We run a motion-capture room and need our own caged quadcopter for flight-control research, about five a year, built by our lab workshop. Students work beside it, so it will brush walls, people and other aircraft, from the sides and from above, and the blades mustn't be what touches first. Walls get hit at up to 1.5 m/s. A motor cut at 100 mm happens daily and should do no harm. In a level fall from 200 mm, the battery mustn't be what lands.

It should carry a 100 g experiment, about 35 x 30 x 20 mm, with a view of the floor, and hover for six minutes on a charge. Keep it under 1 kg with the experiment on, with thrust of at least one and a half times that weight. It has to fit a shelf bay 400 mm long, 350 mm wide and 180 mm high. We already own the packs: three-cell, 11.1 V, 2,200 mAh, 106 x 34 x 24 mm, 180 g, with XT60 plugs. The cameras follow our reflective balls, all with M3 threads: put four of 16 mm on the guard and four of 12.7 mm on the aircraft, in an uneven pattern so heading is never in doubt.

A safety pilot must be able to stop all the motors at once, and a lost radio link must do the same. He also has to see from across the room which side is the nose, and we'd like somewhere up there to tie a ribbon. It only flies indoors, in the dry. We'll break things, so the aircraft should come out of its guard with hand tools and without cutting anything. Middling on cost: no luxury, but reliability comes before the last saving. How you make it and where you buy is up to you.

# The design

## What the knocks demand

Bought parts come to about 510 g; made pieces, fasteners and leads add about 320 g by volume. So I take 830 g for the aircraft and 930 g (9.1 N) with the experiment. These are estimates until one is weighed. Three cases size the structure:

- **Wall at 1.5 m/s:** 1.05 J. It must be absorbed before the blades reach the net.
- **Fall of 100 mm:** taken by the guard alone.
- **Fall of 200 mm:** the guard bends further, and something other than the pack must land.

So the guard has to be a spring of known travel.

## A flat box round four 5 inch propellers

Four 127 mm propellers stand at x = ±81 and y = ±67.5 mm, a diagonal of 211 mm.

| Choice | Alternative | Why it loses |
|---|---|---|
| Flat netted box, 326 mm wide and 300 mm long between rod centres | Sphere | At least 211 + 127 = 338 mm high, against 180 mm |
| | A ring round each propeller | Open from above, where hands and other aircraft come |
| Rotors 162 mm apart across, 135 mm fore and aft | 135 mm both ways | The lane between the blades shrinks from 35 to 8 mm and hides the 12.7 mm markers on the deck |
| Cage 26 mm wider than long | 300 mm square | Leaves the blade tips 9 mm at the sides, which a push of 23 N on the middle of a rail can close |
| Guard hung on two 4 mm rods over the arms | Arms run on to the corners | A 26 mm arm would cover another 10 % of each disc; a rod covers 3 % |

The net has 9 mm pitch and 0.6 mm twine, so (8.4/9)² = 87 % of it is open to the air. Blade tips clear it by 22 mm, at the sides as well as fore and aft. As drawn, the underside is open for the pack and for removing the aircraft.

## The guard as a spring

The support rods lie 86 mm apart. At each end a clip grips both lower rails, which are 6.5 mm apart in height. On one rail the clip could roll, and the rod end would be free.

Vertical stiffness depends on how firmly the joints hold: about 4 N/mm with free rod ends, about 16 N/mm with fixed ones. I take 12 N/mm, to be tested.

- **100 mm fall:** 9.1 N x 0.1131 m = ½ x 12 N/mm x (13.1 mm)². The bump stops hang 13 mm up, so they just strike: missed for the guard alone.
- **200 mm fall:** the guard bends 14.9 mm and carries 179 N. The other 0.63 J goes into four rubber-footed stops; if their 3 mm pads give 1.9 mm, that is 2 x 630 N mm / 1.9 mm / 4 = about 165 N each. The battery strap, 16.3 mm up at rest, stays 1.4 mm off the floor.
- **Rod stress:** 45 N x 104 mm / 5.9 mm³ = 790 MPa, with free ends, against 1,200 MPa for pultruded carbon. Aluminium tube of this size would yield.
- **Wall:** rods held at the clips give about 40 N/mm sideways. 1.5 m/s x √(40,000 N/m x 0.93 kg) = 289 N and 7.2 mm of travel, out of 22 mm.

## Frame, pack and experiment

Deck and clamp plate, each 2 mm, sandwich four 3 mm arms. Standoffs carry a 2 mm tray below, with the pack strapped under it. At full thrust an arm sees 4.3 N x 64 mm / 34 mm³ = 8 MPa at its outer frame bolt, and bends 0.9 mm at 7 GPa. A hard landing gives 45 N x 20 mm / 34 mm³ = 26 MPa from the rod. As the stops brake the frame at (179 + 4 x 165) N / 0.93 kg = 900 m/s², motor and propeller give 0.032 kg x 900 m/s² x 64 mm / 34 mm³ = 54 MPa the other way. Phenolic laminate bears about 100 MPa in bending: enough for thrust. For the landing, the notch at the bolt hole is to be worked out, and the arm thickened if it fails.

The experiment straps under the nose of the tray, at y = 82 mm. The pack then slides aft, up to 28 mm before it meets the cell alarm. That leaves (100 x 82 − 180 x 28)/930 = 3.4 mm of imbalance from the experiment, which the rotors trim out.

## Thrust and current

| For each rotor | Needed | Available |
|---|---|---|
| Thrust in hover, loaded | 2.3 N | 4.3 N |
| Torque at full thrust | 51 W ideal x 2 for losses / 2,094 rad/s = 0.049 N m | 0.050 N m rated, 0.08 N m peak |
| Current | 12 A, 20 A in a burst | 30 A controller and plugs |

The 2205 motors drive the propellers directly. Their rated torque has only 2 % to spare on a guessed loss; if they run hot in a full-throttle test, the propellers need less pitch. Each has two 3 x 8 x 3 mm bearings, and a clip on the shaft takes the thrust. The four draw 48 A at full throttle and 80 A in a burst. The pack gives 99 A if its label says 45C, and the XT60 pairs bear 60 A steadily and 100 A for 10 s. The flight board is to throttle back to 60 A after 5 s.

## How five a year are made

No mould pays at this number.

| Pieces | Material | Process | What it asks of the shape |
|---|---|---|---|
| Deck, arms, clamp plate, tray | Phenolic laminate | Routed | Flat outlines, rounded inner corners; one arm shape, turned over for two places |
| Rails, posts, support rods | Carbon tube 4 x 2 mm | Bought, cut | Straight lengths, bonded |
| Corners, clips, saddles, front pad, marker mount, tabs, stops, case | PA12 | Printed in powder | Sockets drilled to 4.2 mm; sleeves left at 4.4 mm with filler holes |
| Feet | PETG | Printed upright | Open top, no overhangs |
| Standoffs | Aluminium 6061-T6 | Turned, tapped, anodised | Plain round |
| Foam pads, stop pads, battery grip | Foam, rubber | Laser-cut | Flat |
| Power and flight boards | FR4 | Etched, assembled | Four layers of 3 oz copper for the power board |

Motors, propellers, speed controllers, radios, current sensor, alarm, net, straps and fasteners are bought; the packs and markers are in the lab already.

## Leads, and stopping the motors

The pack plugs into a current sensor under a shelf at the left of the tray. From there 12 AWG leads run to the power board under the clamp plate. Four 18 AWG pairs feed the speed controllers under the arms. Throttle signals run as twisted pairs to a splitter at the nose. Every lead is plugged on the aircraft, so a damaged unit comes off without soldering.

The kill switch works through the receiver and flight board and ends all four throttle signals. A lost link or the watchdog does the same. There is no fuse in the pack line, because one that blew would drop the aircraft.

## Markers and the nose

Three guard markers stand on corners and the fourth on the front rail, off centre. The four body markers are off centre too. Two black tabs of different shape stand on the front rail. One has a 15 x 7 mm slot for a ribbon.

## Building it, and getting it out again

1. Bolt up the frame, then add motors, speed controllers, power board, tray and flight board. Test the motors and the kill command without propellers.
2. Bond the lower cage on a flat board that locates saddles and feet.
3. Lower it over the aircraft, drive eight screws from below, then fit the propellers.
4. Add the top cage, net, tabs, markers and pack.

For repair the lower net, once there is one, is unhooked and the same eight screws come out. With the propellers turned fore and aft, the aircraft drops through the underside.

## Check against the brief

- **Size:** met. 345 x 342 x 157 mm over tabs and markers, in a bay of 400 x 350 x 180 mm.
- **Mass:** to be tested; estimated at 930 g with the experiment, against 1 kg. The lower net and a larger pack must share the 70 g left.
- **Thrust:** 17.2 N / 9.1 N = 1.9 times the loaded weight by calculation, against 1.5; to be tested.
- **Hover:** 2.2 Ah x 0.8 / 16 A = 6.6 minutes without the experiment. With it, about 5.5 minutes: missed. Six take at least 2.2 Ah x 6 / 5.5 = 2.4 Ah, and more once the lower net is on, which may also use up the 0.6 minutes to spare without it. May we buy a larger pack, no thicker than 24 mm since the strap has only 1.4 mm left in the 200 mm fall, or will shorter flights do?
- **Experiment:** met for room, with a seat of 40 x 34 x 24 mm, and for view beside the 15 mm strap that crosses its underside. Balance is to be tested: the 3.4 mm left by the experiment adds to any offset of the bare aircraft.
- **Falls and wall:** to be tested, since both rest on the stiffness of bonded joints. In the 100 mm fall the guard alone falls short by 13.1 − 13 = 0.1 mm on these estimates, so the rubber-footed stops just touch; whether that does harm is to be tested. To keep them clear, the feet must be taller, for which the bay leaves 180 − 157 = 23 mm, and the rods' stress at the longer travel worked out. As this fall comes daily, its test must be repeated to show how the bonds tire. The stops strike in it above ½ x 12 N/mm x (13 mm)² / 113 mm = 9.0 N, or 915 g, and the lower net and a larger pack both add weight.
- **Blades not first to touch:** met for a light brush from the sides or above, where the net stands 22 mm and about 32 mm off the blades; to be tested at 1.5 m/s. A firm push by a hand from the sides or above is to be tested too: with ends that turn freely, a side rail takes 22 mm x 2.5 N/mm = 55 N on its middle before it reaches the blades, and the longer front and rear rails only 22 mm x 1.96 N/mm = 43 N, but the net gives as well. If a push gets that far, the rails must be thicker. Missed for a hand from below: the underside is open. It needs a net that unhooks by hand, at some cost in thrust. Still to be worked out are its way round the tray, the current sensor and the leads, and an inner edge that follows the aircraft as it sinks up to 15 mm in the guard.
- **Pack and markers:** met for fit and places, and for an uneven pattern: the guard's front right corner has no marker, and those on the body stand 75, 65 and 39 mm apart fore and aft; tracking the body markers through net and blades is to be tested.
- **Motor stop and lost link:** to be tested on every aircraft.
- **Nose and ribbon:** met for the ribbon; how well the tabs show from across the room is to be tested, and they need a bright colour if black doesn't.
- **Removal with hand tools:** met as drawn, eight screws; to be tried again with the lower net on.
- **Five a year:** met, no moulds.
- **Indoors, in the dry:** met, since nothing has to be sealed.
- **Cost:** not costed; the parts must be priced before any are ordered.

Weak spots still open: the corner markers stand about 3 mm outside the tied net and touch a wall first. Nose first, the leaning tab does, 37 mm ahead of the rail, and then the slotted tab, 26 mm ahead. All of these may break: will spares do, or must the markers move inboard and the tabs bend? The battery plug sits about 40 mm under the rear left propeller, so it is pulled only when the rotors are at rest. The lower net must pass between the two, to keep a hand at the plug off the blades.

I have yet to draw the lower net; the model that follows doesn't have it. Until it is built, and the whole guard is tested with it, pushes from the sides and above included, I don't release the aircraft for flying near students. The choice of pack needn't hold it up.

design.py (build123d, millimetres) builds the pieces and their assembly, and ends with product, the parts list, where each made piece names the folder of its shop programs. Its other words: bodies: what moves as one, the first standing still; joins: how the copies of a body hold; joints: a tree, each at 0 in the pose drawn; cables: drawn only; order: each copy with the way it comes from, and how far; show: about six seconds of the product at work; carries: the load of its use; yearly: how many are made in a year; spec: the ratings, loads, sizes and flows of such a product; drives: what moves each axis; tools: tool points with their payload; balances: it walks, flies, swims or balances. Part 1 of 3:

FILE: design.py
"""Caged research quadcopter: a 210 mm racing frame slung in a netted box of carbon tubes. The nose is toward +Y."""

import math

from build123d import *


# ---------------------------------------------------------------- Cage
CAGE, CAGE_W = 300, 326  # between rod centres, fore and aft and across; the blade tips get 22 mm on every side
HALF, HALF_W = CAGE / 2, CAGE_W / 2
ROD_D = 4
ROD_BORE = 2  # stock pultruded carbon tube, 120 GPa and 1200 MPa
MESH, TWINE = 9, 0.6
STRANDS, STRANDS_W, NET_ROWS = 33, 35, 8
FOOT_W, FOOT_H, FOOT_R = 31, 50, 1.5
FOOT_WALL, FOOT_RIB, FOOT_BOSS_D, FOOT_PILOT_D, FOOT_PILOT_DEPTH = 1.3, 0.9, 7, 2.3, 11
HEM_Z, LOW_Z = 53.5, 60
TOP_Z = HEM_Z + (NET_ROWS - 1) * MESH
SOCKET_R = 3.5
SOCKET_D, SOCKET_STOP, POST_STOP, LEAD_IN = 4.2, 4, 6.5, 0.3  # sockets, drilled to size after printing and bonded with epoxy
SLEEVE_D, PRINTED_M3 = 4.4, 3.4  # left as printed
FILLER_D = 1.6  # epoxy goes into a sleeve through this hole once the sleeve is in place
NET_R = SOCKET_R + TWINE
RAIL_L, END_RAIL_L = CAGE - 2 * SOCKET_STOP, CAGE_W - 2 * SOCKET_STOP
POST_L = TOP_Z - POST_STOP - LOW_Z - SOCKET_STOP
TOP_ARM, TOP_LEG, LOW_ARM, LOW_LEG, WEB = 16, 20, 25, 16, 5
SOLE_T = 2
SPIGOT_H, SPIGOT_WALL, SPIGOT_PLAY, SOLE_PAD = 3, 1.2, 0.3, 1.5
FOOT_CENTRE = FOOT_W / 2 - SOCKET_R  # from the post, inward
INSERT_D, INSERT_L, INSERT_HOLE, CROWN_H, STUD_L = 4, 6, 7, 3.5, 12  # M3 heat-set insert and its stud
SUPPORT_X, SUPPORT_Z = 43, 66.5
SUPPORT_OVER = 1  # past the middle of the rail
SUPPORT_L = CAGE + 2 * SUPPORT_OVER
CLIP_L, CLIP_REACH = 14, 10
SADDLE_L, SADDLE_W, SADDLE_LAP, SADDLE_BOLT, SADDLE_INSERT_L = 22, 8, 12, 7, 5
PAD_W, PAD_L, PAD_T, PAD_X, PAD_SLEEVE = 42, 17, 2, -4, 8
WRAP_W, WRAP_T, LONG_WRAP = 5, 0.7, 20
WRAP_GUM = 0.05  # the adhesive of the tape
WRAPS = ((-108, -1, HEM_Z), (-108, -1, LOW_Z), (-45, -1, TOP_Z), (54, -1, TOP_Z), (-45, 1, TOP_Z), (41, 1, TOP_Z))  # x, end of the cage, height of the rail
TIE_W, TIE_T, TIE_HEAD = 2.5, 0.8, (4, 3, 3.4)
SIDE_TIES = (-14.5, -6.5, 0.5, 7.5, 14.5)  # in meshes from the middle of a rail
FRONT_TIES, REAR_TIES = (-12.5, -6.5, -3.5, 12.5), (-14.5, -10.5, -3.5, 3.5, 14.5)
LOW_SIDE_TIES, LOW_END_TIES = (-6.5, 0.5, 7.5), (-10.5, 10.5)
HEM_RISE, LOW_RISE = HEM_Z - FOOT_H, LOW_Z - FOOT_H
# Each socket: its mouth, the way that it opens, and its depth.
TOP_SOCKETS = [((TOP_ARM, 0, 0), (1, 0, 0), TOP_ARM - SOCKET_STOP), ((0, TOP_ARM, 0), (0, 1, 0), TOP_ARM - SOCKET_STOP), ((0, 0, -TOP_LEG), (0, 0, -1), TOP_LEG - POST_STOP)]
LOWER_SOCKETS = [*(((x * LOW_ARM, y * LOW_ARM, z), (x, y, 0), LOW_ARM - SOCKET_STOP) for z in (HEM_RISE, LOW_RISE) for x, y in ((1, 0), (0, 1))),
                 ((0, 0, LOW_RISE + LOW_LEG), (0, 0, 1), LOW_LEG - SOCKET_STOP)]
CLIP_SOCKET = ((0, -CLIP_REACH, SUPPORT_Z - LOW_Z), (0, -1, 0), CLIP_REACH + SUPPORT_OVER)

# ---------------------------------------------------------------- Tabs and markers
TAB_X, TAB_W, TAB_L, TAB_T, TAB_INSET = 15 * MESH, 24, 30, 3.5, 4
FORK_W, FORK_DROP = 6.5, 2
BLADE_Y, BLADE_T, BLADE_H, BLADE_DIP, NECK_W, NECK_H, NECK_T = 12, 3.5, 36, 4, 17, 12, 7
SLOT_L, SLOT_W, SLOT_Z = 15, 7, 21
TONGUE_W, TONGUE_L, TONGUE_ANGLE, TONGUE_X, HUMP_L, HUMP_H, EAR_W = 13, 21, 35, -4.5, 14, 2.5, 10
CAGE_MARKER_D, BODY_MARKER_D, MARKER_FLAT = 16, 12.7, 0.5
MARKER_THREAD = 7.5  # M3
MOUNT_X, MOUNT_REACH, MOUNT_W, MOUNT_T, MOUNT_BOSS_D = -MESH / 2, 10.5, 8, 6.5, 6
DECK_MARKERS = ((-13, 67), (-3, -73), (-3, -112))
LID_MARKER = (2, 13)

# ---------------------------------------------------------------- Airframe
LAMINATE = "phenolic laminate"
MOTOR_X, MOTOR_Y, SWEEP = 81, 67.5, 30
ARM_L, ARM_W, ARM_PAD_D, ARM_BLEND, ARM_ROOT_R = 84, 26, 32, 10, 4
ARM_T, PLATE_T, PLATE_R = 3, 2, 3
M3_HOLE = 3.2
MOTOR_HOLES = ((8, 0), (-8, 0), (0, 9.5), (0, -9.5))  # 16 x 19 mm motor pattern
SHAFT_HOLE = 8
ROOT_BOLT, BOARD_BOLT, STANDOFF_BOLT = (-78, 7), (-78, -7), (-64, 0)  # along and across the arm from the motor
NOSE_STANDOFFS, TAIL_STANDOFFS = ((16, 60), (-16, 60)), ((16, -78), (-16, -78))
END_STANDOFFS = (*NOSE_STANDOFFS, *TAIL_STANDOFFS)
STANDOFF_D, STANDOFF_THREAD, SHORT_STANDOFF, EDGE_BREAK = 6, 7, 13, 0.3
LONG_STANDOFF = SHORT_STANDOFF + ARM_T + PLATE_T
ARM_TOP = SUPPORT_Z - SOCKET_R
ARM_Z = ARM_TOP - ARM_T
DECK_TOP = ARM_TOP + PLATE_T
CLAMP_Z = ARM_Z - PLATE_T
TRAY_TOP = CLAMP_Z - SHORT_STANDOFF
TRAY_Z = TRAY_TOP - PLATE_T
DECK_HALF = 22
DECK_SIDE = ((16, 83), (DECK_HALF, 77), (DECK_HALF, 48), (31, 41), (31, 28), (DECK_HALF, 14), (DECK_HALF, -14), (31, -28), (31, -41), (DECK_HALF, -54), (DECK_HALF, -112), (15, -119))
DECK_WINDOWS = ((0, 47, 18, 8), (0, -8, 22, 14))  # x, y, width, length
CLAMP_SIDE = ((31, 41), (31, 28), (22, 14), (22, -14), (31, -28), (31, -41))
CLAMP_WINDOWS = ((0, 0, 26, 28),)
TRAY_FRONT = ((16, 97), (16, 72), (21, 66), (21, 46), (31, 40), (31, 31), (21, 24), (21, 13), (17, 10), (17, -10), (21, -13))
TRAY_WING = ((21, -24), (31, -31), (31, -40))
TRAY_TAIL = ((21, -46), (21, -90), (14, -100))
SHELF_ROOT, SHELF_NECK = -22, (-32, -40)  # the left rear wing runs on to a shelf for the current sensor
PAYLOAD_Y, PAYLOAD_WEB, STRAP_SLOT_W, STRAP_SLOT_L = 82, 13, 6.5, 19  # seat for an experiment of 40 x 34 x 24 under the nose
TRAY_WINDOWS = ((0, 38, 24, 22), (0, -38, 24, 22), (0, -65, 22, 14), *((side * (PAYLOAD_WEB + STRAP_SLOT_W) / 2, PAYLOAD_Y, STRAP_SLOT_W, STRAP_SLOT_L) for side in (1, -1)))
FOAM_L, FOAM_W, FOAM_T, FOAM_R = 20, 10, 2, 1
GRIP_L, GRIP_W, GRIP_T = 50, 22, 1.5
STOP_Z, STOP_D, STOP_BORE, STOP_FLOOR, STOP_PAD_T = 13, 10, 6.2, 3, 3
STOP_L = TRAY_Z - STOP_Z - STOP_PAD_T

# ---------------------------------------------------------------- Drives
MOTOR_D, MOTOR_H, BELL_TOP, BELL_TOP_D, FIN_D, FIN_W, VENTS = 27.9, 32.2, 17, 21, 29, 3, 6
BASE_H, BELL_Z, RING_TOP, SKIRT_TOP = 4.2, 4.6, 11.5, 13.5
SPIDER_T, SPOKE_W, RIM_T, LEAD_NOTCH, TUBE_D, TUBE_TOP = 3.5, 7, 1, 8, 10, 12.5
SHAFT_D, BEARING_D, BEARING_W, SHAFT_END, SHAFT_TOP, SHAFT_PLAY = 3, 8, 3, -1.6, 16, 0.04  # 3 x 8 x 3 bearings
BEARING_RING, SHIELD_DEPTH = 0.7, 0.3
CLIP_GROOVE, CLIP_D, CLIP_T = 2.3, 6, 0.6  # DIN 6799
STATOR_D, STATOR_H, STATOR_Z, YOKE_D, SHOE_D, TOOTH_W, SLOT_GAP, TEETH = 22, 5, 6, 12.6, 20.4, 1.6, 1.4, 12
COIL_IN, COIL_OUT, COIL_T = 6.7, 9.9, 0.8
RING_BORE, MAGNET_BORE, MAGNET_GAP, BOND_T, POLES = 25.9, 22.4, 0.8, 0.2, 14
CAP_T, CAP_HUB_D = 1.5, 4.4
STUD_D = 5  # M5 propeller shaft
PROP_D, HUB_D, HUB_H = 127, 12, 7
BLADE = ((4.5, 7, 4, 28), (12, 12, 2.8, 28), (24, 17, 2.2, 28), (38, 18, 2, 24), (52, 16, 1.4, 19), (PROP_D / 2 - 0.3, 12, 1.2, 16))  # radius, chord, thickness, angle
CAMBER = 0.03
ROTORS = {"front right": (1, 1, 88), "rear right": (1, -1, 90), "rear left": (-1, -1, 20), "front left": (-1, 1, 28)}  # side, end, blade angle
ESC_L, ESC_W, ESC_H, ESC_AT, ESC_TIE_AT = 22, 13, 6, -23, -29
ESC_Z = ARM_Z - FOAM_T - ESC_H

# ---------------------------------------------------------------- Electrics
BOARD_T, BOARD_R = 1.6, 2
POWER_W, POWER_L, LOCKNUT_H = 46, 58, 4  # hangs face down on four of the arms' locknuts
POWER_Z = CLAMP_Z - LOCKNUT_H
POWER_FACE = POWER_Z - BOARD_T
INLET_X, INLET_PLUS, INLET_MINUS, INLET_HOLE = 17, 2, -6.5, 3.4
DRIVE_X, FEED_X, FEED_Y = 7.2, POWER_W / 2 - 1, 13  # sockets of the speed controllers and of the flight board's feed
CASE_W, CASE_L, CASE_H, CASE_R, CASE_EDGE, CASE_Y = 38, 58, 13, 4, 2, -21
CASE_WALL, CASE_SKIN, CASE_FLOOR, LIP_W, LIP_H, LIP_PLAY = 2, 1.2, 2.2, 0.85, 1, 0.3
RELIEF_D, RELIEF_DEPTH = 7.5, 1.2  # keeps the case clear of the arm bolts, so that it floats on its foam
CASE_SCREWS, CASE_BOSS_D, CASE_HOLE, LID_HOLE, CASE_PILOT, HEAD_BORE, HEAD_DEPTH = (26, 46), 6.6, 2.4, 2.6, 1.7, 4.8, 3
FLIGHT_W, FLIGHT_L, FLIGHT_SEAT = 33, 53, 5
CASE_SPLIT = FLIGHT_SEAT + BOARD_T
CASE_Z = DECK_TOP + FOAM_T
FLIGHT_TOP = CASE_Z + CASE_SPLIT
CASE_PADS = ((0, 3), (0, -44))
LAMP_AT, LAMP_D, LAMP_PITCH, LAMP_HOLE = (-1.5, -16), 5, 2.54, 0.9
USB_Y, USB_W, USB_H, USB_SILL = 4, 12, 5, 3.4  # opening above and below the top of the board for a USB Micro-B plug, overmould 10.6 x 8.5
GH_PITCH, GH_ENDS, GH_H, GH_DEPTH = 1.25, 3.25, 4.25, 4.1  # JST GH, side-entry socket
FRONT_WAYS, REAR_WAYS, FEED_WAYS, SIGNAL_WAYS = 12, 4, 3, 2
FRONT_BAY, REAR_BAY = 19, 12  # open bays in the ends of the case, where a finger reaches the latch of each plug
SOCKET_Y = FLIGHT_L / 2 - 1
PLUG_GRIP = 0.04
# Each plug: width, height, length of the body, length of the nose, and the step between the two.
XT60, XT60_PITCH = (15.5, 8, 8, 7, 1), 7.2
XT30, XT30_PITCH = (10, 5.2, 7, 5, 0.7), 5
XT30_DEPTH, XT30_REACH, XT30_PIN, XT30_HOLE = 9, 13.1, 1.6, 1.9  # XT30PW board socket
MR30, MR30_PITCH = (12, 5, 6, 4, 0.8), 3.5
XH, XH_PITCH = (12.4, 4.5, 6, 4, 0.5), 2.5  # JST XH, four ways
PH = (11.8, 4.5, 3, 3.9, 0.5)  # JST PH, five ways, at the radio: the pack's balance plug doesn't go into its socket
GH = {ways: ((ways + 1) * GH_PITCH, 4.15, 3.1, 2.6, 0.4) for ways in (FRONT_WAYS, REAR_WAYS, FEED_WAYS, SIGNAL_WAYS)}  # JST GHR, 5.7 long
XT60_OUT, XT60_NOSE, XT30_OUT, MR30_OUT, XH_OUT, PH_OUT, GH_OUT = XT60[2], XT60[3], XT30[2], MR30[2], XH[2], PH[2], GH[FRONT_WAYS][2]
BATTERY_W, BATTERY_L, BATTERY_H, BATTERY_R, BATTERY_Y = 34, 106, 24, 3, 0
BATTERY_Z = TRAY_Z - GRIP_T - BATTERY_H
STRAP_W, STRAP_T = 15, 1.2
SENSOR_W, SENSOR_L, SENSOR_H, SENSOR_X, SENSOR_Y = 18, 44, 9, -63, -43
SENSOR_PADS, SENSOR_TIES, SENSE_AT = 21, 35, 9  # spacing of its two pads and its two ties, and the place of its signal socket
SENSOR_Z = TRAY_Z - FOAM_T - SENSOR_H / 2
RADIO_W, RADIO_L, RADIO_H, RADIO_Y = 42, 26, 10, -101
RADIO_TIE_Y = -92
RADIO_Z = ARM_TOP - FOAM_T - RADIO_H / 2
SMA_D, SMA_PITCH, SMA_L, SMA_AF, SMA_NUT, SMA_COLLAR = 6.35, 0.7, 5, 8, 7, 1.5  # RP-SMA, 1/4-36
ANTENNA_D, ANTENNA_TIP_D, ANTENNA_L, KNUCKLE_L = 9, 7, 100, 24
ALARM_W, ALARM_L, ALARM_H, ALARM_Y, ALARM_SOCKET = 32, 25, 12, -94, -3
ALARM_TIE_Y = -85
ALARM_Z = TRAY_Z - FOAM_T - ALARM_H / 2
RECEIVER_W, RECEIVER_L, RECEIVER_H, RECEIVER_AT = 18, 24, 10, (11, 58)
RECEIVER_PAD = (7.5, 61)
JUNCTION_W, JUNCTION_L, JUNCTION_H, JUNCTION_AT = 16, 10, 7, (3, 78)
JUNCTION_PITCH = 4.4

MIN = (Align.CENTER, Align.CENTER, Align.MIN)
MAX = (Align.CENTER, Align.CENTER, Align.MAX)
COS, SIN = math.cos(math.radians(SWEEP)), math.sin(math.radians(SWEEP))
QUARTERS = [(side, end) for side, end, _ in ROTORS.values()]


def on_arm(side, end, along, across=0):
    """A place on one arm, from the motor's axis: along it outward, and across it toward the nose or tail."""
    return side * (MOTOR_X + along * COS - across * SIN), end * (MOTOR_Y + along * SIN + across * COS)


ROD_CROSSING = (SUPPORT_X - MOTOR_X) / COS
SADDLE_BOLTS = [(ROD_CROSSING + way * SADDLE_BOLT * COS, -way * SADDLE_BOLT * SIN) for way in (1, -1)]
ROOT_HOLES, BOARD_HOLES, WING_HOLES = ([on_arm(*quarter, *bolt) for quarter in QUARTERS] for bolt in (ROOT_BOLT, BOARD_BOLT, STANDOFF_BOLT))
CASE_HOLES = [(side * CASE_SCREWS[0] / 2, end * CASE_SCREWS[1] / 2) for side, end in QUARTERS]
CLAMP_HOLES = [*ROOT_HOLES, *BOARD_HOLES, *WING_HOLES]
DECK_HOLES = [*CLAMP_HOLES, *END_STANDOFFS, *DECK_MARKERS]
TRAY_HOLES = [*WING_HOLES, *END_STANDOFFS]
STOP_HOLES = [*NOSE_STANDOFFS, *((x, y) for x, y in WING_HOLES if y < 0)]
ARM_HOLES = [*MOTOR_HOLES, *SADDLE_BOLTS, STANDOFF_BOLT, ROOT_BOLT, BOARD_BOLT]

# Where each plug sits in its unit: the mouth faces +Y, and the bevelled side, which is the minus pole, lies toward -X.
TURN_OVER = Rot(0, 180, 0)
ESC_MOUTH = Pos(ESC_L / 2, 0) * Rot(0, 0, -90)
PACK_MOUTH = Pos(0, -SENSOR_L / 2) * Rot(0, 0, 180)
OUTLET_MOUTH = Pos(0, SENSOR_L / 2 + XT60_NOSE) * TURN_OVER
SENSE_MOUTH = Pos(SENSOR_W / 2, SENSE_AT) * Rot(0, 0, -90)
RADIO_MOUTH = Pos(-RADIO_W / 2, 0) * Rot(0, 0, 90)
ALARM_MOUTH = Pos(-ALARM_W / 2, ALARM_SOCKET) * Rot(0, 0, 90)
RECEIVER_MOUTH = Pos(0, -RECEIVER_L / 2) * Rot(0, 0, 180)
JUNCTION_MOUTHS = [Pos(side * JUNCTION_W / 2, -end * JUNCTION_PITCH / 2) * Rot(0, 0, -90 * side) for side, end in QUARTERS]
GH_MOUTH = Pos(0, 0, GH_H / 2)
XT30_MOUTH = Pos(0, 0, XT30[1] / 2) * TURN_OVER


# ================================================================ Cage pieces
def make_tube(length):
    with BuildPart() as tube:
        with BuildSketch():
            Circle(ROD_D / 2)
            Circle(ROD_BORE / 2, mode=Mode.SUBTRACT)
        extrude(amount=length / 2, both=True)
    return tube.part


def make_rail():
    return make_tube(RAIL_L)


def make_end_rail():
    return make_tube(END_RAIL_L)


def make_post():
    return make_tube(POST_L)


def make_support_rod():
    return make_tube(SUPPORT_L)


def rod_socket(mouth, outward, depth, bore=SOCKET_D):
    """The room of one rod: a bore with a lead-in at its mouth."""
    plane = Plane(mouth, z_dir=-Vector(outward))
    return Solid.make_cylinder(bore / 2, depth, plane).fuse(Solid.make_cone(bore / 2 + LEAD_IN, bore / 2, LEAD_IN, plane))


def rod_sleeve(middle, along, length, filled_from):
    """The room of a rod that runs right through, and the hole by which the gap round it is filled with epoxy."""
    halves = [rod_socket(Vector(middle) + way * length / 2, way, length / 2, SLEEVE_D) for way in (Vector(along), -Vector(along))]
    return Solid.make_cylinder(FILLER_D / 2, SOCKET_R + 0.5, Plane(middle, z_dir=filled_from)).fuse(*halves)


def make_top_corner():
    """Joins two top rails and a post; an insert in its crown takes a marker."""
    with BuildPart() as corner:
        with BuildSketch(Plane.XY.offset(NET_R)):
            Circle(SOCKET_R)
        extrude(amount=-(NET_R + TOP_LEG))
        with Locations((0, 0, NET_R)):
            Cylinder(INSERT_D, CROWN_H, align=MAX)
        for plane, way in ((Plane.YZ, 1), (Plane.XZ, -1)):
            with BuildSketch(plane):
                Circle(SOCKET_R - 0.1)
            extrude(amount=way * TOP_ARM)
            with BuildSketch(plane):
                Polygon((0, 0), (0, -TOP_LEG + 1), (2, -TOP_LEG + 1), (TOP_ARM - 1, -2), (TOP_ARM - 1, 0), align=None)
            extrude(amount=WEB / 2, both=True)
        with BuildSketch():
            Polygon((0, 0), (TOP_ARM - 1, 0), (TOP_ARM - 1, 2), (2, TOP_ARM - 1), (0, TOP_ARM - 1), align=None)
        extrude(amount=WEB / 2 - 0.5, both=True)
        for socket in TOP_SOCKETS:
            add(rod_socket(*socket), mode=Mode.SUBTRACT)
        with Locations((0, 0, NET_R)):
            Hole(INSERT_D / 2, INSERT_HOLE)
    return corner.part


def make_lower_corner():
    """Joins four lower rails and a post, on a sole that caps the foot."""
    hem, low = HEM_RISE, LOW_RISE
    spigot = FOOT_W - 2 * (FOOT_WALL + SPIGOT_PLAY)
    with BuildPart() as corner:
        with BuildSketch():
            with Locations((FOOT_CENTRE, FOOT_CENTRE)):
                RectangleRounded(FOOT_W, FOOT_W, FOOT_R)
        extrude(amount=SOLE_T)
        with BuildSketch():
            with Locations((FOOT_CENTRE, FOOT_CENTRE)):
                RectangleRounded(spigot, spigot, FOOT_R)
        extrude(amount=-SPIGOT_H)
        with Locations((FOOT_CENTRE, FOOT_CENTRE, -SOLE_PAD)):
            Box(spigot - 2 * SPIGOT_WALL, spigot - 2 * SPIGOT_WALL, SPIGOT_H, align=MAX, mode=Mode.SUBTRACT)
        chamfer(corner.faces().sort_by(Axis.Z)[0].outer_wire().edges(), LEAD_IN)
        with BuildSketch(Plane.XY.offset(SOLE_T)):
            Circle(SOCKET_R - 0.05)
        extrude(amount=low + LOW_LEG - SOLE_T)
        for plane, way in ((Plane.YZ, 1), (Plane.XZ, -1)):
            with BuildSketch(plane):
                with Locations((0, low)):
                    Circle(SOCKET_R - 0.1)
                with Locations((0, (low + SOLE_T) / 2)):
                    Rectangle(2 * (SOCKET_R - 0.1), low - SOLE_T)
            extrude(amount=way * LOW_ARM)
            with BuildSketch(plane):
                Polygon((0, low), (LOW_LEG, low), (LOW_LEG, low + 2), (2, low + LOW_LEG - 1), (0, low + LOW_LEG - 1), align=None)
            extrude(amount=WEB / 2, both=True)
        for socket in LOWER_SOCKETS:
            add(rod_socket(*socket), mode=Mode.SUBTRACT)
        for way in (Vector(1, 0, 0), Vector(0, 1, 0)):  # a bed for the hem rail across the sole
            add(Solid.make_cylinder(SOCKET_D / 2 + LEAD_IN, FOOT_W, Plane(way * LOW_ARM + (0, 0, hem), z_dir=way)), mode=Mode.SUBTRACT)
        with Locations((FOOT_CENTRE, FOOT_CENTRE, SOLE_T)):
            Hole(PRINTED_M3 / 2)
    return corner.part


def make_foot():
    """A hollow block with a ribbed screw column."""
    room = FOOT_W - 2 * FOOT_WALL
    with BuildPart() as foot:
        with BuildSketch():
            RectangleRounded(FOOT_W, FOOT_W, FOOT_R)
        extrude(amount=FOOT_H)
        chamfer(foot.edges().group_by(Axis.Z)[0], 0.4)
        with BuildSketch(Plane.XY.offset(FOOT_H)):
            RectangleRounded(room, room, 0.5)
        extrude(amount=FOOT_WALL - FOOT_H, mode=Mode.SUBTRACT)
        with BuildSketch(Plane.XY.offset(FOOT_WALL)):
            Rectangle(room, FOOT_RIB)
        extrude(amount=FOOT_H - FOOT_WALL - SPIGOT_H - 1)
        with BuildSketch(Plane.XY.offset(FOOT_WALL)):
            Circle(FOOT_BOSS_D / 2)
        extrude(amount=FOOT_H - FOOT_WALL - SOLE_PAD)
        with Locations((0, 0, FOOT_H - SOLE_PAD)):
            Hole(FOOT_PILOT_D / 2, FOOT_PILOT_DEPTH)
    return foot.part


def make_cross_clip():
    """Carries the end of a support rod on both lower rails, which share its load and keep it upright."""
    rise, drop = SUPPORT_Z - LOW_Z, LOW_Z - HEM_Z
    with BuildPart() as clip:
        with BuildSketch(Plane.YZ):
            with Locations((0, -drop / 2)):
                SlotCenterToCenter(drop, 2 * (SOCKET_R - 0.1), rotation=90)
        extrude(amount=CLIP_L / 2, both=True)
        with BuildSketch(Plane.XZ.offset(-SOCKET_R)):
            with Locations((0, rise)):
                Circle(SOCKET_R)
        extrude(amount=SOCKET_R + CLIP_REACH)
        with BuildSketch(Plane.XZ):
            Polygon((1 - CLIP_L / 2, 0), (CLIP_L / 2 - 1, 0), (CLIP_L / 2 - 1, SOCKET_R - 1), (SOCKET_R - 0.5, rise + 1), (0.5 - SOCKET_R, rise + 1), (1 - CLIP_L / 2, SOCKET_R - 1), align=None)
        extrude(amount=WEB / 2, both=True)
        add(rod_socket(*CLIP_SOCKET), mode=Mode.SUBTRACT)
        for z in (0, -drop):
            add(rod_sleeve((0, 0, z), (1, 0, 0), CLIP_L, (0, -1, 0)), mode=Mode.SUBTRACT)
    return clip.part


def make_saddle():
    """A closed sleeve, bonded on a support rod. Its floor lies dry on an arm, and two screws from below draw the arm up to its inserts."""
    with BuildPart() as saddle:
        with BuildSketch():
            SlotOverall(SADDLE_L, SADDLE_W)
        extrude(amount=2 * SOCKET_R)
        chamfer(saddle.edges().group_by(Axis.Z)[-1], 0.8)
        with BuildSketch(Plane.XZ):
            with Locations((0, SOCKET_R)):
                Circle(SOCKET_R - 0.1)
            Rectangle(2 * (SOCKET_R - 0.1), SOCKET_R, align=(Align.CENTER, Align.MIN))
        extrude(amount=SADDLE_LAP / 2, both=True)
        add(rod_sleeve((0, 0, SOCKET_R), (0, 1, 0), SADDLE_LAP, (0, 0, 1)), mode=Mode.SUBTRACT)
        with GridLocations(2 * SADDLE_BOLT, 0, 2, 1):
            Cylinder(INSERT_D / 2, SADDLE_INSERT_L + 1, align=MIN, mode=Mode.SUBTRACT)
    return saddle.part


def make_front_pad():
    """A flat pad on two legs, threaded on both front lower rails, which hold it level."""
    drop = LOW_Z - HEM_Z
    with BuildPart() as pad:
        with BuildSketch(Plane.XY.offset(SOCKET_R - 0.5)):
            with Locations((0, SOCKET_R - PAD_L / 2)):
                RectangleRounded(PAD_W, PAD_L, 1.5)
        extrude(amount=PAD_T)
        for way in (1, -1):
            mouth = way * (PAD_W / 2 - 2)
            with BuildSketch(Plane.YZ.offset(mouth)):
                with Locations((0, -drop)):
                    Circle(SOCKET_R - 0.1)
                    Rectangle(2 * (SOCKET_R - 0.1), drop + SOCKET_R, align=(Align.CENTER, Align.MIN))
            extrude(amount=-way * PAD_SLEEVE)
            for z in (0, -drop):
                add(rod_sleeve((mouth - way * PAD_SLEEVE / 2, 0, z), (1, 0, 0), PAD_SLEEVE, (0, -1, 0)), mode=Mode.SUBTRACT)
    return pad.part


def make_marker_mount():
    """A sleeve on the front top rail, with an insert in a boss that reaches up through one mesh, level with the crowns of the corners."""
    with BuildPart() as mount:
        with BuildSketch(Plane.YZ):
            Circle(SOCKET_R - 0.1)
        extrude(amount=MOUNT_W / 2, both=True)
        with BuildSketch(Plane.XY.offset(NET_R - MOUNT_T)):
            with Locations((0, -MOUNT_REACH / 2)):
                Rectangle(MOUNT_W, MOUNT_REACH)
            with Locations((0, -MOUNT_REACH)):
                Circle(MOUNT_W / 2)
        extrude(amount=MOUNT_T - TWINE)
        with Locations((0, -MOUNT_REACH, NET_R)):
            Cylinder(MOUNT_BOSS_D / 2, TWINE, align=MAX)
            Hole(INSERT_D / 2)
        add(rod_sleeve((0, 0, 0), (1, 0, 0), MOUNT_W, (0, 0, -1)), mode=Mode.SUBTRACT)
    return mount.part


def tab_base():
    """The plate that both tabs stand on; two forks reach through the net and straddle the rail."""
    with BuildPart(mode=Mode.PRIVATE) as base:
        with BuildSketch(Plane.XY.offset(NET_R)):
            with Locations((0, TAB_L / 2 - TAB_INSET)):
                RectangleRounded(TAB_W, TAB_L, 1.5)
        extrude(amount=TAB_T)
        for way in (1, -1):
            with BuildSketch(Plane.YZ.offset(way * MESH / 2)):
                with Locations((0, (NET_R - FORK_DROP) / 2)):
                    Rectangle(2 * (SOCKET_R - 0.1), NET_R + FORK_DROP)
                with Locations((0, (ROD_D - SLEEVE_D) / 2 - ROD_D / 2)):
                    SlotCenterToCenter(ROD_D, SLEEVE_D, rotation=90, mode=Mode.SUBTRACT)
            extrude(amount=FORK_W / 2, both=True)
    return base.part


def make_slotted_tab():
    base = tab_base()
    with BuildPart() as tab:
        add(base)
        with BuildSketch(Plane((0, BLADE_Y, NET_R), x_dir=(1, 0, 0), z_dir=(0, -1, 0))) as blade:
            with BuildLine():
                Polyline((-TAB_W / 2 + 3, BLADE_H), (-TAB_W / 2, BLADE_H), (-TAB_W / 2, NECK_H), (-NECK_W / 2, NECK_H - 2), (-NECK_W / 2, 0),
                         (NECK_W / 2, 0), (NECK_W / 2, NECK_H - 2), (TAB_W / 2, NECK_H), (TAB_W / 2, BLADE_H), (TAB_W / 2 - 3, BLADE_H))
                ThreePointArc((TAB_W / 2 - 3, BLADE_H), (0, BLADE_H - BLADE_DIP), (-TAB_W / 2 + 3, BLADE_H))
            make_face()
            fillet(blade.vertices().group_by(Axis.Y)[-1], 1)
            with Locations((0, SLOT_Z)):
                SlotOverall(SLOT_L, SLOT_W, mode=Mode.SUBTRACT)
        extrude(amount=-BLADE_T)
        with BuildSketch(Plane.YZ):
            Polygon((BLADE_Y, NET_R), (BLADE_Y + NECK_T, NET_R), (BLADE_Y + BLADE_T, NET_R + NECK_H - 2), (BLADE_Y, NET_R + NECK_H - 2), align=None)
        extrude(amount=NECK_W / 2, both=True)
    return tab.part


def make_leaning_tab():
    """A tongue that leans out from the base, and an ear that is screwed to the corner."""
    base = tab_base()
    root, ear = TAB_L - TAB_INSET - 4, HALF_W - TAB_X
    with BuildPart() as tab:
        add(base)
        with BuildSketch(Plane.XY.offset(NET_R + TAB_T)):
            with Locations((0, root - HUMP_L / 2)):
                RectangleRounded(TAB_W - 4, HUMP_L, 2)
        extrude(amount=HUMP_H)
        chamfer(tab.edges().group_by(Axis.Z)[-1], 1.5)
        with BuildSketch(Plane.YZ.offset(TONGUE_X)):
            with Locations(Location((root - 2, NET_R + 0.5), TONGUE_ANGLE)):
                Rectangle(TONGUE_L, TAB_T, align=(Align.MIN, Align.MIN))
        extrude(amount=TONGUE_W / 2, both=True)
        with BuildSketch(Plane.XY.offset(NET_R)):
            with BuildLine():
                ThreePointArc((TAB_W / 2 - 3, EAR_W / 2 + 2), (ear - 6, EAR_W / 2), (ear, 0))
            trace(line_width=EAR_W - 1)
            with Locations((ear, 0)):
                Circle(EAR_W / 2)
        extrude(amount=TAB_T)
        with Locations((ear, 0, NET_R + TAB_T)):
            Hole(PRINTED_M3 / 2)
    return tab.part


def make_top_net():
    """Knotless square netting; its cut ends are laced to the side panels."""
    across, ahead = ([(k - (count - 1) / 2) * MESH for k in range(count)] for count in (STRANDS_W, STRANDS))

    def fringe(lines, inner, end):
        return [p for x in lines for p in ((x - TWINE / 2, -inner), (x - TWINE / 2, -end), (x + TWINE / 2, -end), (x + TWINE / 2, -inner))][:-1]

    edges = (fringe(across, ahead[-1] + TWINE / 2, HALF), fringe(ahead, across[-1] + TWINE / 2, HALF_W)) * 2
    outline = Wire.make_polygon([Vector(p).rotate(Axis.Z, turn) for turn, edge in zip((0, 90, 180, 270), edges) for p in edge])
    mesh = Wire.make_rect(MESH - TWINE, MESH - TWINE)
    meshes = [mesh.moved(Pos(x + MESH / 2, y + MESH / 2)) for x in across[:-1] for y in ahead[:-1]]
    with BuildPart() as net:
        extrude(Face(outline, meshes), amount=TWINE, dir=(0, 0, 1), clean=False)
    return net.part


def make_wall_net(width, strands):
    """One side of the netting: it curls over the top rail and round one post."""
    drop = (NET_ROWS - 1) * MESH + TWINE / 2
    with BuildPart() as net:
        with BuildSketch(Plane.YZ):
            Circle(NET_R)
            Circle(SOCKET_R, mode=Mode.SUBTRACT)
            Rectangle(NET_R, NET_R, align=(Align.MAX, Align.MIN), mode=Mode.INTERSECT)
            with Locations((-NET_R, 0)):
                Rectangle(TWINE, drop, align=(Align.MIN, Align.MAX))
        upright = extrude(amount=TWINE / 2, both=True, mode=Mode.PRIVATE)
        with BuildSketch():
            with Locations((-width / 2, 0)):
                Circle(NET_R)
                Circle(SOCKET_R, mode=Mode.SUBTRACT)
                Rectangle(NET_R, NET_R, align=(Align.MAX, Align.MAX), mode=Mode.INTERSECT)
            with Locations((0, -NET_R)):
                Rectangle(width, TWINE, align=(Align.CENTER, Align.MIN))
        level = extrude(amount=TWINE / 2, both=True, mode=Mode.PRIVATE)
        add([*(place * upright for place in GridLocations(MESH, 0, strands, 1)), *(Pos(0, 0, -row * MESH) * level for row in range(NET_ROWS))])
    return net.part


def make_side_net():
    return make_wall_net(CAGE, STRANDS)


def make_end_net():
    return make_wall_net(CAGE_W, STRANDS_W)


def make_net_tie(reach):
    """Tape wound tight round a rail and the strand that lies at reach from its axis."""
    strand = 0.45
    lean = math.degrees(math.acos((ROD_D / 2 - strand) / reach))
    with BuildPart() as tie:
        with BuildSketch():
            for grow, mode in ((WRAP_T, Mode.ADD), (0, Mode.SUBTRACT)):
                with BuildLine():
                    big = CenterArc((0, 0), ROD_D / 2 + grow, lean, 360 - 2 * lean)
                    small = CenterArc((reach, 0), strand + grow, -lean, 2 * lean)
                    Line(big @ 1, small @ 0)
                    Line(small @ 1, big @ 0)
                make_face(mode=mode)
        extrude(amount=WRAP_W / 2, both=True)
    return tie.part


def make_rail_wrap():
    """A longer binding of adhesive tape on a rail, under the net."""
    with BuildPart() as wrap:
        with BuildSketch():
            Circle(ROD_D / 2 + WRAP_T)
            Circle(ROD_D / 2 + WRAP_GUM, mode=Mode.SUBTRACT)
        extrude(amount=LONG_WRAP / 2, both=True)
    return wrap.part


def make_marker(diameter):
    with BuildPart() as marker:
        with Locations((0, 0, diameter / 2 - MARKER_FLAT)):
            Sphere(diameter / 2)
        split(bisect_by=Plane.XY)
        Cylinder(1.5, MARKER_THREAD, align=MIN, mode=Mode.SUBTRACT)
    return marker.part


# ================================================================ Airframe pieces
def make_plate(side, windows, holes, left=None):
    """A routed plate; side is its right edge from nose to tail, and the left edge mirrors it unless it is given."""
    with BuildPart() as plate:
        with BuildSketch() as outline:
            Polygon(*reversed(side), *((-x, y) for x, y in left or side), align=None)
            fillet(outline.vertices(), PLATE_R)
            for x, y, width, length in windows:
                with Locations((x, y)):
                    RectangleRounded(width, length, PLATE_R, mode=Mode.SUBTRACT)
        extrude(amount=PLATE_T)
        with Locations(*holes):
            Hole(M3_HOLE / 2)
    return plate.part


def make_deck():
    return make_plate(DECK_SIDE, DECK_WINDOWS, DECK_HOLES)


def make_clamp_plate():
    return make_plate(CLAMP_SIDE, CLAMP_WINDOWS, CLAMP_HOLES)


def make_tray():
    """Carries the battery under its waist, an experiment under its nose, and the current sensor under a shelf at the left."""
    inner, outer = -SENSOR_X - SENSOR_W / 2, -SENSOR_X + SENSOR_W / 2
    front, rear = SENSOR_Y + SENSOR_L / 2, SENSOR_Y - SENSOR_L / 2
    shelf = ((TRAY_WING[0][0], SHELF_ROOT), (inner, SHELF_NECK[0]), (inner, front), (outer, front), (outer, rear), (inner, rear), (inner, SHELF_NECK[1]), TRAY_WING[-1])
    return make_plate((*TRAY_FRONT, *TRAY_WING, *TRAY_TAIL), TRAY_WINDOWS, TRAY_HOLES, left=(*TRAY_FRONT, *shelf, *TRAY_TAIL))


def make_arm():
    """One shape for all four: two of them lie face down."""
    with BuildPart() as arm:
        with BuildSketch() as outline:
            Rectangle(ARM_L, ARM_W, align=(Align.MAX, Align.CENTER))
            Circle(ARM_PAD_D / 2)
            fillet(outline.vertices().filter_by_position(Axis.X, -ARM_PAD_D / 2, -1), ARM_BLEND)
            fillet(outline.vertices().group_by(Axis.X)[0], ARM_ROOT_R)
        extrude(amount=ARM_T)
        Hole(SHAFT_HOLE / 2)
        with Locations(*ARM_HOLES):
            Hole(M3_HOLE / 2)
    return arm.part


def make_standoff(length):
    """Drilled through, and tapped M3 from both ends."""
    with BuildPart() as standoff:
        Cylinder(STANDOFF_D / 2, length, align=MIN)
        chamfer(standoff.edges().filter_by(GeomType.CIRCLE), EDGE_BREAK)
        Hole(2.5 / 2)
        for z, align in ((0, MIN), (length, MAX)):
            with Locations((0, 0, z)):
                Cylinder(1.5, STANDOFF_THREAD, align=align, mode=Mode.SUBTRACT)
    return standoff.part


def make_short_standoff():
    return make_standoff(SHORT_STANDOFF)


def make_long_standoff():
    return make_standoff(LONG_STANDOFF)


def make_bump_stop():
    """Hangs under a standoff, which takes its blow straight up into the frame; its screw is reached through the bore."""
    with BuildPart() as stop:
        Cylinder(STOP_D / 2, STOP_L, align=MIN)
        Cylinder(STOP_BORE / 2, STOP_L - STOP_FLOOR, align=MIN, mode=Mode.SUBTRACT)
        Hole(PRINTED_M3 / 2)
        chamfer(stop.edges().group_by(Axis.Z)[-1], EDGE_BREAK)
    return stop.part


def make_stop_pad():
    with BuildPart() as pad:
        with BuildSketch():
            Circle(STOP_D / 2)
            Circle(STOP_BORE / 2, mode=Mode.SUBTRACT)
        extrude(amount=STOP_PAD_T)
    return pad.part


def make_pad(width, length, thickness):
    with BuildPart() as pad:
        with BuildSketch():
            RectangleRounded(width, length, FOAM_R)
        extrude(amount=thickness)
    return pad.part


def make_foam_pad():
    return make_pad(FOAM_L, FOAM_W, FOAM_T)


def make_battery_grip():
    return make_pad(GRIP_W, GRIP_L, GRIP_T)


# ================================================================ Motor and propeller
def make_motor_base():
    with BuildPart() as base:
        with BuildSketch():
            Rectangle(MOTOR_D, SPOKE_W)
            Rectangle(SPOKE_W, MOTOR_D)
            Circle(TUBE_D / 2 + 1.5)
            Circle(MOTOR_D / 2 - RIM_T, mode=Mode.INTERSECT)
        extrude(amount=SPIDER_T)
        with BuildSketch():
            Circle(MOTOR_D / 2)
            Circle(MOTOR_D / 2 - RIM_T, mode=Mode.SUBTRACT)
        extrude(amount=BASE_H)
        with PolarLocations(MOTOR_D / 2, 2, 135, 180):  # ways out for the leads
            Box(6, LEAD_NOTCH, BASE_H - RIM_T, align=MIN, mode=Mode.SUBTRACT)
        Cylinder(TUBE_D / 2, TUBE_TOP, align=MIN)
        Cylinder(TUBE_D / 2 + 0.5, STATOR_Z, align=MIN)
        Hole(BEARING_D / 2 - 1)
        for z in (0, TUBE_TOP - BEARING_W):
            with Locations((0, 0, z)):
                Cylinder(BEARING_D / 2, BEARING_W, align=MIN, mode=Mode.SUBTRACT)
        with Locations(*MOTOR_HOLES):
            Hole(1.5)
    return base.part


def make_motor_stator():
    with BuildPart() as stator:
        with BuildSketch():
            Circle(STATOR_D / 2)
            Circle(SHOE_D / 2, mode=Mode.SUBTRACT)
            with PolarLocations(STATOR_D / 2, TEETH, 180 / TEETH):
                Rectangle(4, SLOT_GAP, mode=Mode.SUBTRACT)
            with PolarLocations(0, TEETH):
                Rectangle(SHOE_D / 2 + 0.2, TOOTH_W, align=(Align.MIN, Align.CENTER))
            Circle(YOKE_D / 2)
            Circle(TUBE_D / 2, mode=Mode.SUBTRACT)
        extrude(amount=STATOR_H)
    return stator.part


def make_motor_winding():
    """Twelve coils, and the ring of jumpers that links them under the stator."""
    with BuildPart() as winding:
        with BuildSketch(Plane.YZ.offset(COIL_IN)):
            with Locations((0, STATOR_H / 2)):
                RectangleRounded(TOOTH_W + 2 * COIL_T, STATOR_H + 2 * COIL_T, COIL_T)
                Rectangle(TOOTH_W, STATOR_H, mode=Mode.SUBTRACT)
        coil = extrude(amount=COIL_OUT - COIL_IN, mode=Mode.PRIVATE)
        with BuildSketch(Plane.XY.offset(-COIL_T / 2)):
            Circle(COIL_OUT - 0.5)
            Circle(COIL_IN + 0.8, mode=Mode.SUBTRACT)
        extrude(amount=-2 * COIL_T)
        with PolarLocations(0, TEETH):
            add(coil)
    return winding.part


def make_motor_bearing():
    """Ball bearing with a shield sunk between its rings on each side."""
    with BuildPart() as bearing:
        Cylinder(BEARING_D / 2, BEARING_W, align=MIN)
        Hole(SHAFT_D / 2)
        with BuildSketch(Plane.XY, Plane.XY.offset(BEARING_W)):
            Circle(BEARING_D / 2 - BEARING_RING)
            Circle(SHAFT_D / 2 + BEARING_RING, mode=Mode.SUBTRACT)
        extrude(amount=SHIELD_DEPTH, both=True, mode=Mode.SUBTRACT)
    return bearing.part


def make_flux_ring():
    with BuildPart() as ring:
        Cylinder(MOTOR_D / 2, RING_TOP - BELL_Z, align=MIN)
        Hole(RING_BORE / 2)
    return ring.part


def make_motor_magnets():
    """Fourteen arc magnets in their bed of adhesive."""
    with BuildPart() as magnets:
        with BuildSketch():
            Circle(RING_BORE / 2 - BOND_T)
            with PolarLocations(RING_BORE / 2, POLES):
                Rectangle(5, MAGNET_GAP, mode=Mode.SUBTRACT)
            Circle(MAGNET_BORE / 2, mode=Mode.SUBTRACT)
        extrude(amount=RING_TOP - STATOR_Z + 0.5)
        with BuildSketch():
            Circle(RING_BORE / 2)
            Circle(RING_BORE / 2 - BOND_T, mode=Mode.SUBTRACT)
        extrude(amount=RING_TOP - STATOR_Z + 0.5)
    return magnets.part


def make_motor_cap():
    """The vented top of the bell, with its cooling fins and the propeller's stud."""
    with BuildPart() as cap:
        with BuildSketch(Plane.XZ):
            Polygon((0, SHAFT_TOP), (SHAFT_D / 2, SHAFT_TOP), (SHAFT_D / 2, TUBE_TOP), (CAP_HUB_D / 2, TUBE_TOP), (CAP_HUB_D / 2 + 2, BELL_TOP - CAP_T),
                    (BELL_TOP_D / 2 - 0.5, BELL_TOP - CAP_T), (RING_BORE / 2 - 0.5, SKIRT_TOP - 0.5), (RING_BORE / 2 - 0.5, RING_TOP), (MOTOR_D / 2, RING_TOP),
                    (MOTOR_D / 2, SKIRT_TOP), (BELL_TOP_D / 2, BELL_TOP), (STUD_D / 2, BELL_TOP), (STUD_D / 2, MOTOR_H - 0.5), (STUD_D / 2 - 0.5, MOTOR_H), (0, MOTOR_H), align=None)
        revolve(axis=Axis.Z)
        with Locations((0, 0, RING_TOP)), PolarLocations(FIN_D / 2 - 1, VENTS, 180 / VENTS):
            Box(1.8, FIN_W, SKIRT_TOP - RING_TOP + 1, align=MIN)
        with BuildSketch(Plane.XY.offset(SKIRT_TOP - 0.2)):
            with PolarLocations(BELL_TOP_D / 2 + 0.7, VENTS):
                SlotOverall(7, 2.8, rotation=90)
        extrude(amount=BELL_TOP - SKIRT_TOP + 1, mode=Mode.SUBTRACT)
    return cap.part


def make_motor_shaft():
    with BuildPart() as shaft:
        with Locations((0, 0, SHAFT_END)):
            Cylinder((SHAFT_D - SHAFT_PLAY) / 2, SHAFT_TOP - SHAFT_END, align=MIN)
        with Locations((0, 0, TUBE_TOP)):
            Cylinder(SHAFT_D / 2, SHAFT_TOP - TUBE_TOP, align=MIN)
        with BuildSketch():
            Circle(SHAFT_D)
            Circle(CLIP_GROOVE / 2, mode=Mode.SUBTRACT)
        extrude(amount=-CLIP_T - 0.05, mode=Mode.SUBTRACT)
    return shaft.part


def make_motor_clip():
    with BuildPart() as clip:
        with BuildSketch():
            Circle(CLIP_D / 2)
            Circle(CLIP_GROOVE / 2, mode=Mode.SUBTRACT)
            Polygon((0, -0.8), (CLIP_D / 2, -1.6), (CLIP_D / 2, 1.6), (0, 0.8), align=None, mode=Mode.SUBTRACT)
        extrude(amount=CLIP_T)
    return clip.part


def make_propeller(hand):
    """Two bullnose blades; hand is 1 for anticlockwise from above, -1 for clockwise."""
    with BuildPart() as propeller:
        for radius, chord, thick, angle in BLADE:
            with BuildSketch(Plane.YZ.offset(radius) * Pos(0, HUB_H / 2) * Rot(0, 0, hand * angle)):
                with BuildLine():
                    ThreePointArc((chord / 2, 0), (0, CAMBER * chord + thick / 2), (-chord / 2, 0))
                    ThreePointArc((-chord / 2, 0), (0, CAMBER * chord - thick / 2), (chord / 2, 0))
                make_face()
        blade = loft(mode=Mode.PRIVATE)
        Cylinder(HUB_D / 2, HUB_H, align=MIN)
        with PolarLocations(0, 2):
            add(blade)
        Hole(STUD_D / 2 + 0.05)
    return propeller.part


# ================================================================ Boards, case and units
def make_power_board():
    with BuildPart() as board:
        with BuildSketch():
            RectangleRounded(POWER_W, POWER_L, BOARD_R)
        extrude(amount=BOARD_T)
        with Locations(*BOARD_HOLES):
            Hole(M3_HOLE / 2)
        with Locations((INLET_X, INLET_PLUS), (INLET_X, INLET_MINUS)):
            Hole(INLET_HOLE / 2)
        with GridLocations(2 * DRIVE_X, POWER_L - 2 * XT30_REACH, 2, 2), GridLocations(XT30_PITCH, 0, 2, 1):
            Hole(XT30_HOLE / 2)
    return board.part


def make_flight_board():
    with BuildPart() as board:
        with BuildSketch():
            RectangleRounded(FLIGHT_W, FLIGHT_L, BOARD_R)
        extrude(amount=BOARD_T)
        with Locations(*CASE_HOLES):
            Hole(CASE_HOLE / 2)
        with Locations(LAMP_AT), GridLocations(LAMP_PITCH, 0, 2, 1):
            Hole(LAMP_HOLE / 2)
    return board.part


def gh_width(ways):
    return ways * GH_PITCH + GH_ENDS


def make_case_base():
    with BuildPart() as base:
        with BuildSketch():
            RectangleRounded(CASE_W, CASE_L, CASE_R)
        extrude(amount=CASE_SPLIT)
        chamfer(base.edges().group_by(Axis.Z)[0], 0.5)
        for inset, depth in ((CASE_WALL, CASE_SPLIT - CASE_FLOOR), (LIP_W, LIP_H + LIP_PLAY)):
            with BuildSketch(Plane.XY.offset(CASE_SPLIT)):
                RectangleRounded(CASE_W - 2 * inset, CASE_L - 2 * inset, CASE_R - inset)
            extrude(amount=-depth, mode=Mode.SUBTRACT)
        with Locations(*CASE_HOLES):
            Cylinder(CASE_BOSS_D / 2, FLIGHT_SEAT, align=MIN)
            Hole(CASE_PILOT / 2)
        with Locations(*((x, y - CASE_Y) for x, y in (*ROOT_HOLES, *BOARD_HOLES) if y < 0)):
            Cylinder(RELIEF_D / 2, RELIEF_DEPTH, align=MIN, mode=Mode.SUBTRACT)
        with Locations((CASE_W / 2, USB_Y, CASE_SPLIT)):
            Box(2 * CASE_WALL + 1, USB_W, 2 * USB_SILL, mode=Mode.SUBTRACT)
        for end, bay in ((1, FRONT_BAY), (-1, REAR_BAY)):
            with Locations((0, end * CASE_L / 2, CASE_FLOOR + 1)):
                Box(bay, 2 * CASE_WALL + 1, CASE_SPLIT, align=MIN, mode=Mode.SUBTRACT)
    return base.part


def make_case_lid():
    """Its rim lies at z = 0, level with the top of the board. A driver reaches its screws through the top net."""
    height = CASE_H - CASE_SPLIT
    with BuildPart() as lid:
        with BuildSketch():
            RectangleRounded(CASE_W, CASE_L, CASE_R)
        extrude(amount=height)
        chamfer(lid.edges().group_by(Axis.Z)[-1], CASE_EDGE)
        with BuildSketch():
            RectangleRounded(CASE_W - 2 * (LIP_W + LIP_PLAY), CASE_L - 2 * (LIP_W + LIP_PLAY), CASE_R - LIP_W - LIP_PLAY)
        extrude(amount=-LIP_H)
        with BuildSketch(Plane.XY.offset(-LIP_H)):
            RectangleRounded(CASE_W - 2 * CASE_WALL, CASE_L - 2 * CASE_WALL, CASE_R - CASE_WALL)
        room = extrude(amount=LIP_H + height - CASE_SKIN, mode=Mode.PRIVATE)
        add(room.chamfer(1, None, room.edges().group_by(Axis.Z)[-1]), mode=Mode.SUBTRACT)
        with Locations(*CASE_HOLES):
            Cylinder(CASE_BOSS_D / 2, height - CASE_SKIN, align=MIN)
        with Locations(*((x, y, height) for x, y in CASE_HOLES)):
            CounterBoreHole(LID_HOLE / 2, HEAD_BORE / 2, HEAD_DEPTH)
        for end, bay, back in ((1, FRONT_BAY, SOCKET_Y - GH_DEPTH), (-1, REAR_BAY, SOCKET_Y)):
            with Locations((0, end * CASE_L / 2, -LIP_H)):
                Box(bay, CASE_L - 2 * back, CASE_H, align=MIN, mode=Mode.SUBTRACT)
        with Locations((CASE_W / 2, USB_Y, -LIP_H)):
            Box(2 * CASE_WALL + 1, USB_W, LIP_H + USB_H, align=MIN, mode=Mode.SUBTRACT)
        with Locations(LAMP_AT):
            Hole(LAMP_D / 2 + 0.2)
        with Locations(LID_MARKER):
            Hole(PRINTED_M3 / 2)
    return lid.part

def make_lamp():
    with BuildPart() as lamp:
        Cylinder(2.9, 1, align=MIN)
        Cylinder(LAMP_D / 2, 8.6, align=MIN)
        fillet(lamp.edges().group_by(Axis.Z)[-1], LAMP_D / 2 - 0.1)
        with GridLocations(LAMP_PITCH, 0, 2, 1):
            Box(0.5, 0.5, BOARD_T + 1, align=MAX)
    return lamp.part


def keyed_bar(width, height, length):
    """Along +Y from y = 0."""
    with BuildPart(mode=Mode.PRIVATE) as bar:
        Box(width, length, height, align=(Align.CENTER, Align.MIN, Align.CENTER))
        chamfer(bar.edges().filter_by(Axis.Y).group_by(Axis.X)[0], height / 4)
    return bar.part


def plug_nose(kind, grip=0):
    """The nose of a plug, or with no grip its room in the socket; it ends at y = 0."""
    width, height, _, nose, step = kind
    return Pos(0, -nose) * keyed_bar(width - 2 * step + grip, height - 2 * step + grip, nose)


def make_plug(kind):
    """A plug body along +Y from y = 0, with a nose that goes into its socket."""
    body, nose = keyed_bar(*kind[:3]), plug_nose(kind, PLUG_GRIP)
    with BuildPart() as plug:
        add([body, nose])
        chamfer(plug.edges().group_by(Axis.Y)[0], LEAD_IN)
    return plug.part


def make_inlet_plug():
    """The shrouded half of an XT60, which takes the sensor's nose: the live side of each pair is the sleeved one."""
    body, room = Pos(0, -XT60_NOSE) * keyed_bar(*XT60[:2], XT60_NOSE + XT60_OUT), plug_nose(XT60)
    with BuildPart() as plug:
        add(body)
        add(room, mode=Mode.SUBTRACT)
    return plug.part


def make_gh_socket(ways):
    """Side entry; its mouth lies at y = 0 and faces +Y."""
    room = GH_MOUTH * plug_nose(GH[ways])
    with BuildPart() as socket:
        Box(gh_width(ways), GH_DEPTH, GH_H, align=(Align.CENTER, Align.MAX, Align.MIN))
        add(room, mode=Mode.SUBTRACT)
    return socket.part


def make_drive_socket():
    """Lies on the board with its mouth at y = 0; two pins bend down behind it."""
    width, height = XT30[:2]
    room = XT30_MOUTH * plug_nose(XT30)
    with BuildPart() as socket:
        Box(width, XT30_DEPTH, height, align=(Align.CENTER, Align.MAX, Align.MIN))
        add(room, mode=Mode.SUBTRACT)
        with Locations((0, -XT30_REACH, (height + XT30_PIN) / 2)), GridLocations(XT30_PITCH, 0, 2, 1):
            Box(XT30_PIN - 0.2, XT30_REACH - XT30_DEPTH, XT30_PIN - 0.2, align=(Align.CENTER, Align.MIN, Align.MAX))
            Cylinder(XT30_PIN / 2, (height + XT30_PIN) / 2 + BOARD_T + 1, align=MAX)
    return socket.part


def make_block(width, length, height, radius, sockets=()):
    """A sleeved or cased unit; each socket is a mouth and a kind of plug."""
    rooms = [mouth * plug_nose(kind) for mouth, kind in sockets]
    with BuildPart() as block:
        Box(width, length, height)
        fillet(block.edges(), radius)
        for room in rooms:
            add(room, mode=Mode.SUBTRACT)
    return block.part


def make_sensor():
    """The pack plugs into its rear; its front is the nose of an XT60. The minus pole runs straight through on the +X side."""
    outlet, rooms = OUTLET_MOUTH * plug_nose(XT60, PLUG_GRIP), [PACK_MOUTH * plug_nose(XT60), SENSE_MOUTH * plug_nose(GH[SIGNAL_WAYS])]
    with BuildPart() as sensor:
        Box(SENSOR_W, SENSOR_L, SENSOR_H)
        fillet(sensor.edges().filter_by(Axis.Y), 2)
        add(outlet)
        add(rooms, mode=Mode.SUBTRACT)
    return sensor.part


def make_radio():
    room = RADIO_MOUTH * plug_nose(PH)
    with BuildPart() as radio:
        Box(RADIO_W, RADIO_L, RADIO_H)
        fillet(radio.edges().filter_by(Axis.X), 2)
        add(room, mode=Mode.SUBTRACT)
    return radio.part


def make_radio_jack():
    with BuildPart() as jack:
        Cylinder(SMA_D / 2, SMA_L + SMA_COLLAR, align=MIN)
        with BuildSketch():
            RegularPolygon(SMA_AF / 2, 6, major_radius=False)
        extrude(amount=SMA_COLLAR)
    return jack.part


def make_alarm():
    room = ALARM_MOUTH * plug_nose(XH)
    with BuildPart() as alarm:
        Box(ALARM_W, ALARM_L, ALARM_H)
        fillet(alarm.edges().filter_by(Axis.X), 2)
        add(room, mode=Mode.SUBTRACT)
        with Locations((ALARM_W / 2, 0, 0)), GridLocations(0, ALARM_L / 2, 1, 2):  # mouths of the two buzzers
            Cylinder(1.5, 4, rotation=(0, 90, 0), mode=Mode.SUBTRACT)
    return alarm.part


def make_antenna_nut():
    with BuildPart() as nut:
        with BuildSketch():
            RegularPolygon(SMA_AF / 2, 6, major_radius=False)
        extrude(amount=SMA_NUT)
        Cylinder(SMA_D / 2, SMA_L + 0.5, align=MIN, mode=Mode.SUBTRACT)
    return nut.part


def make_antenna():
    with BuildPart() as antenna:
        Cylinder(ANTENNA_D / 2, KNUCKLE_L, align=MIN)
        with Locations((0, 0, KNUCKLE_L)):
            Cone(ANTENNA_D / 2 - 0.4, ANTENNA_TIP_D / 2, ANTENNA_L - KNUCKLE_L, align=MIN)
        fillet(antenna.edges().group_by(Axis.Z)[-1], 2.5)
    return antenna.part


def make_strap(width, height, radius):
    """Hook-and-loop strap round a part of the tray and what hangs under it."""
    with BuildPart() as strap:
        for grow, mode in ((STRAP_T, Mode.ADD), (0, Mode.SUBTRACT)):
            with BuildSketch(Plane.XZ) as loop:
                with Locations((0, -grow)):
                    Rectangle(width + 2 * grow, height + 2 * grow, align=(Align.CENTER, Align.MIN))
                if radius + grow:
                    fillet(loop.vertices().group_by(Axis.Y)[0], radius + grow)
                if grow:
                    fillet(loop.vertices().group_by(Axis.Y)[-1], grow)
            extrude(amount=STRAP_W / 2, both=True, mode=mode)
    return strap.part


def make_cable_tie(width, thickness, unit_width, depth):
    """Round a plate and the unit under it; z = 0 is the top of the plate."""
    with BuildPart() as tie:
        with BuildSketch(Plane.YZ):
            inside = Polygon((width / 2, 0), (-width / 2, 0), (-width / 2, -thickness), (-unit_width / 2, -depth), (unit_width / 2, -depth), (width / 2, -thickness), align=None)
            offset(amount=TIE_T)
            add(inside, mode=Mode.SUBTRACT)
        extrude(amount=TIE_W / 2, both=True)
        with Locations((0, (width + TIE_T + TIE_HEAD[1]) / 2, -thickness / 2)):
            Box(*TIE_HEAD)
    return tie.part
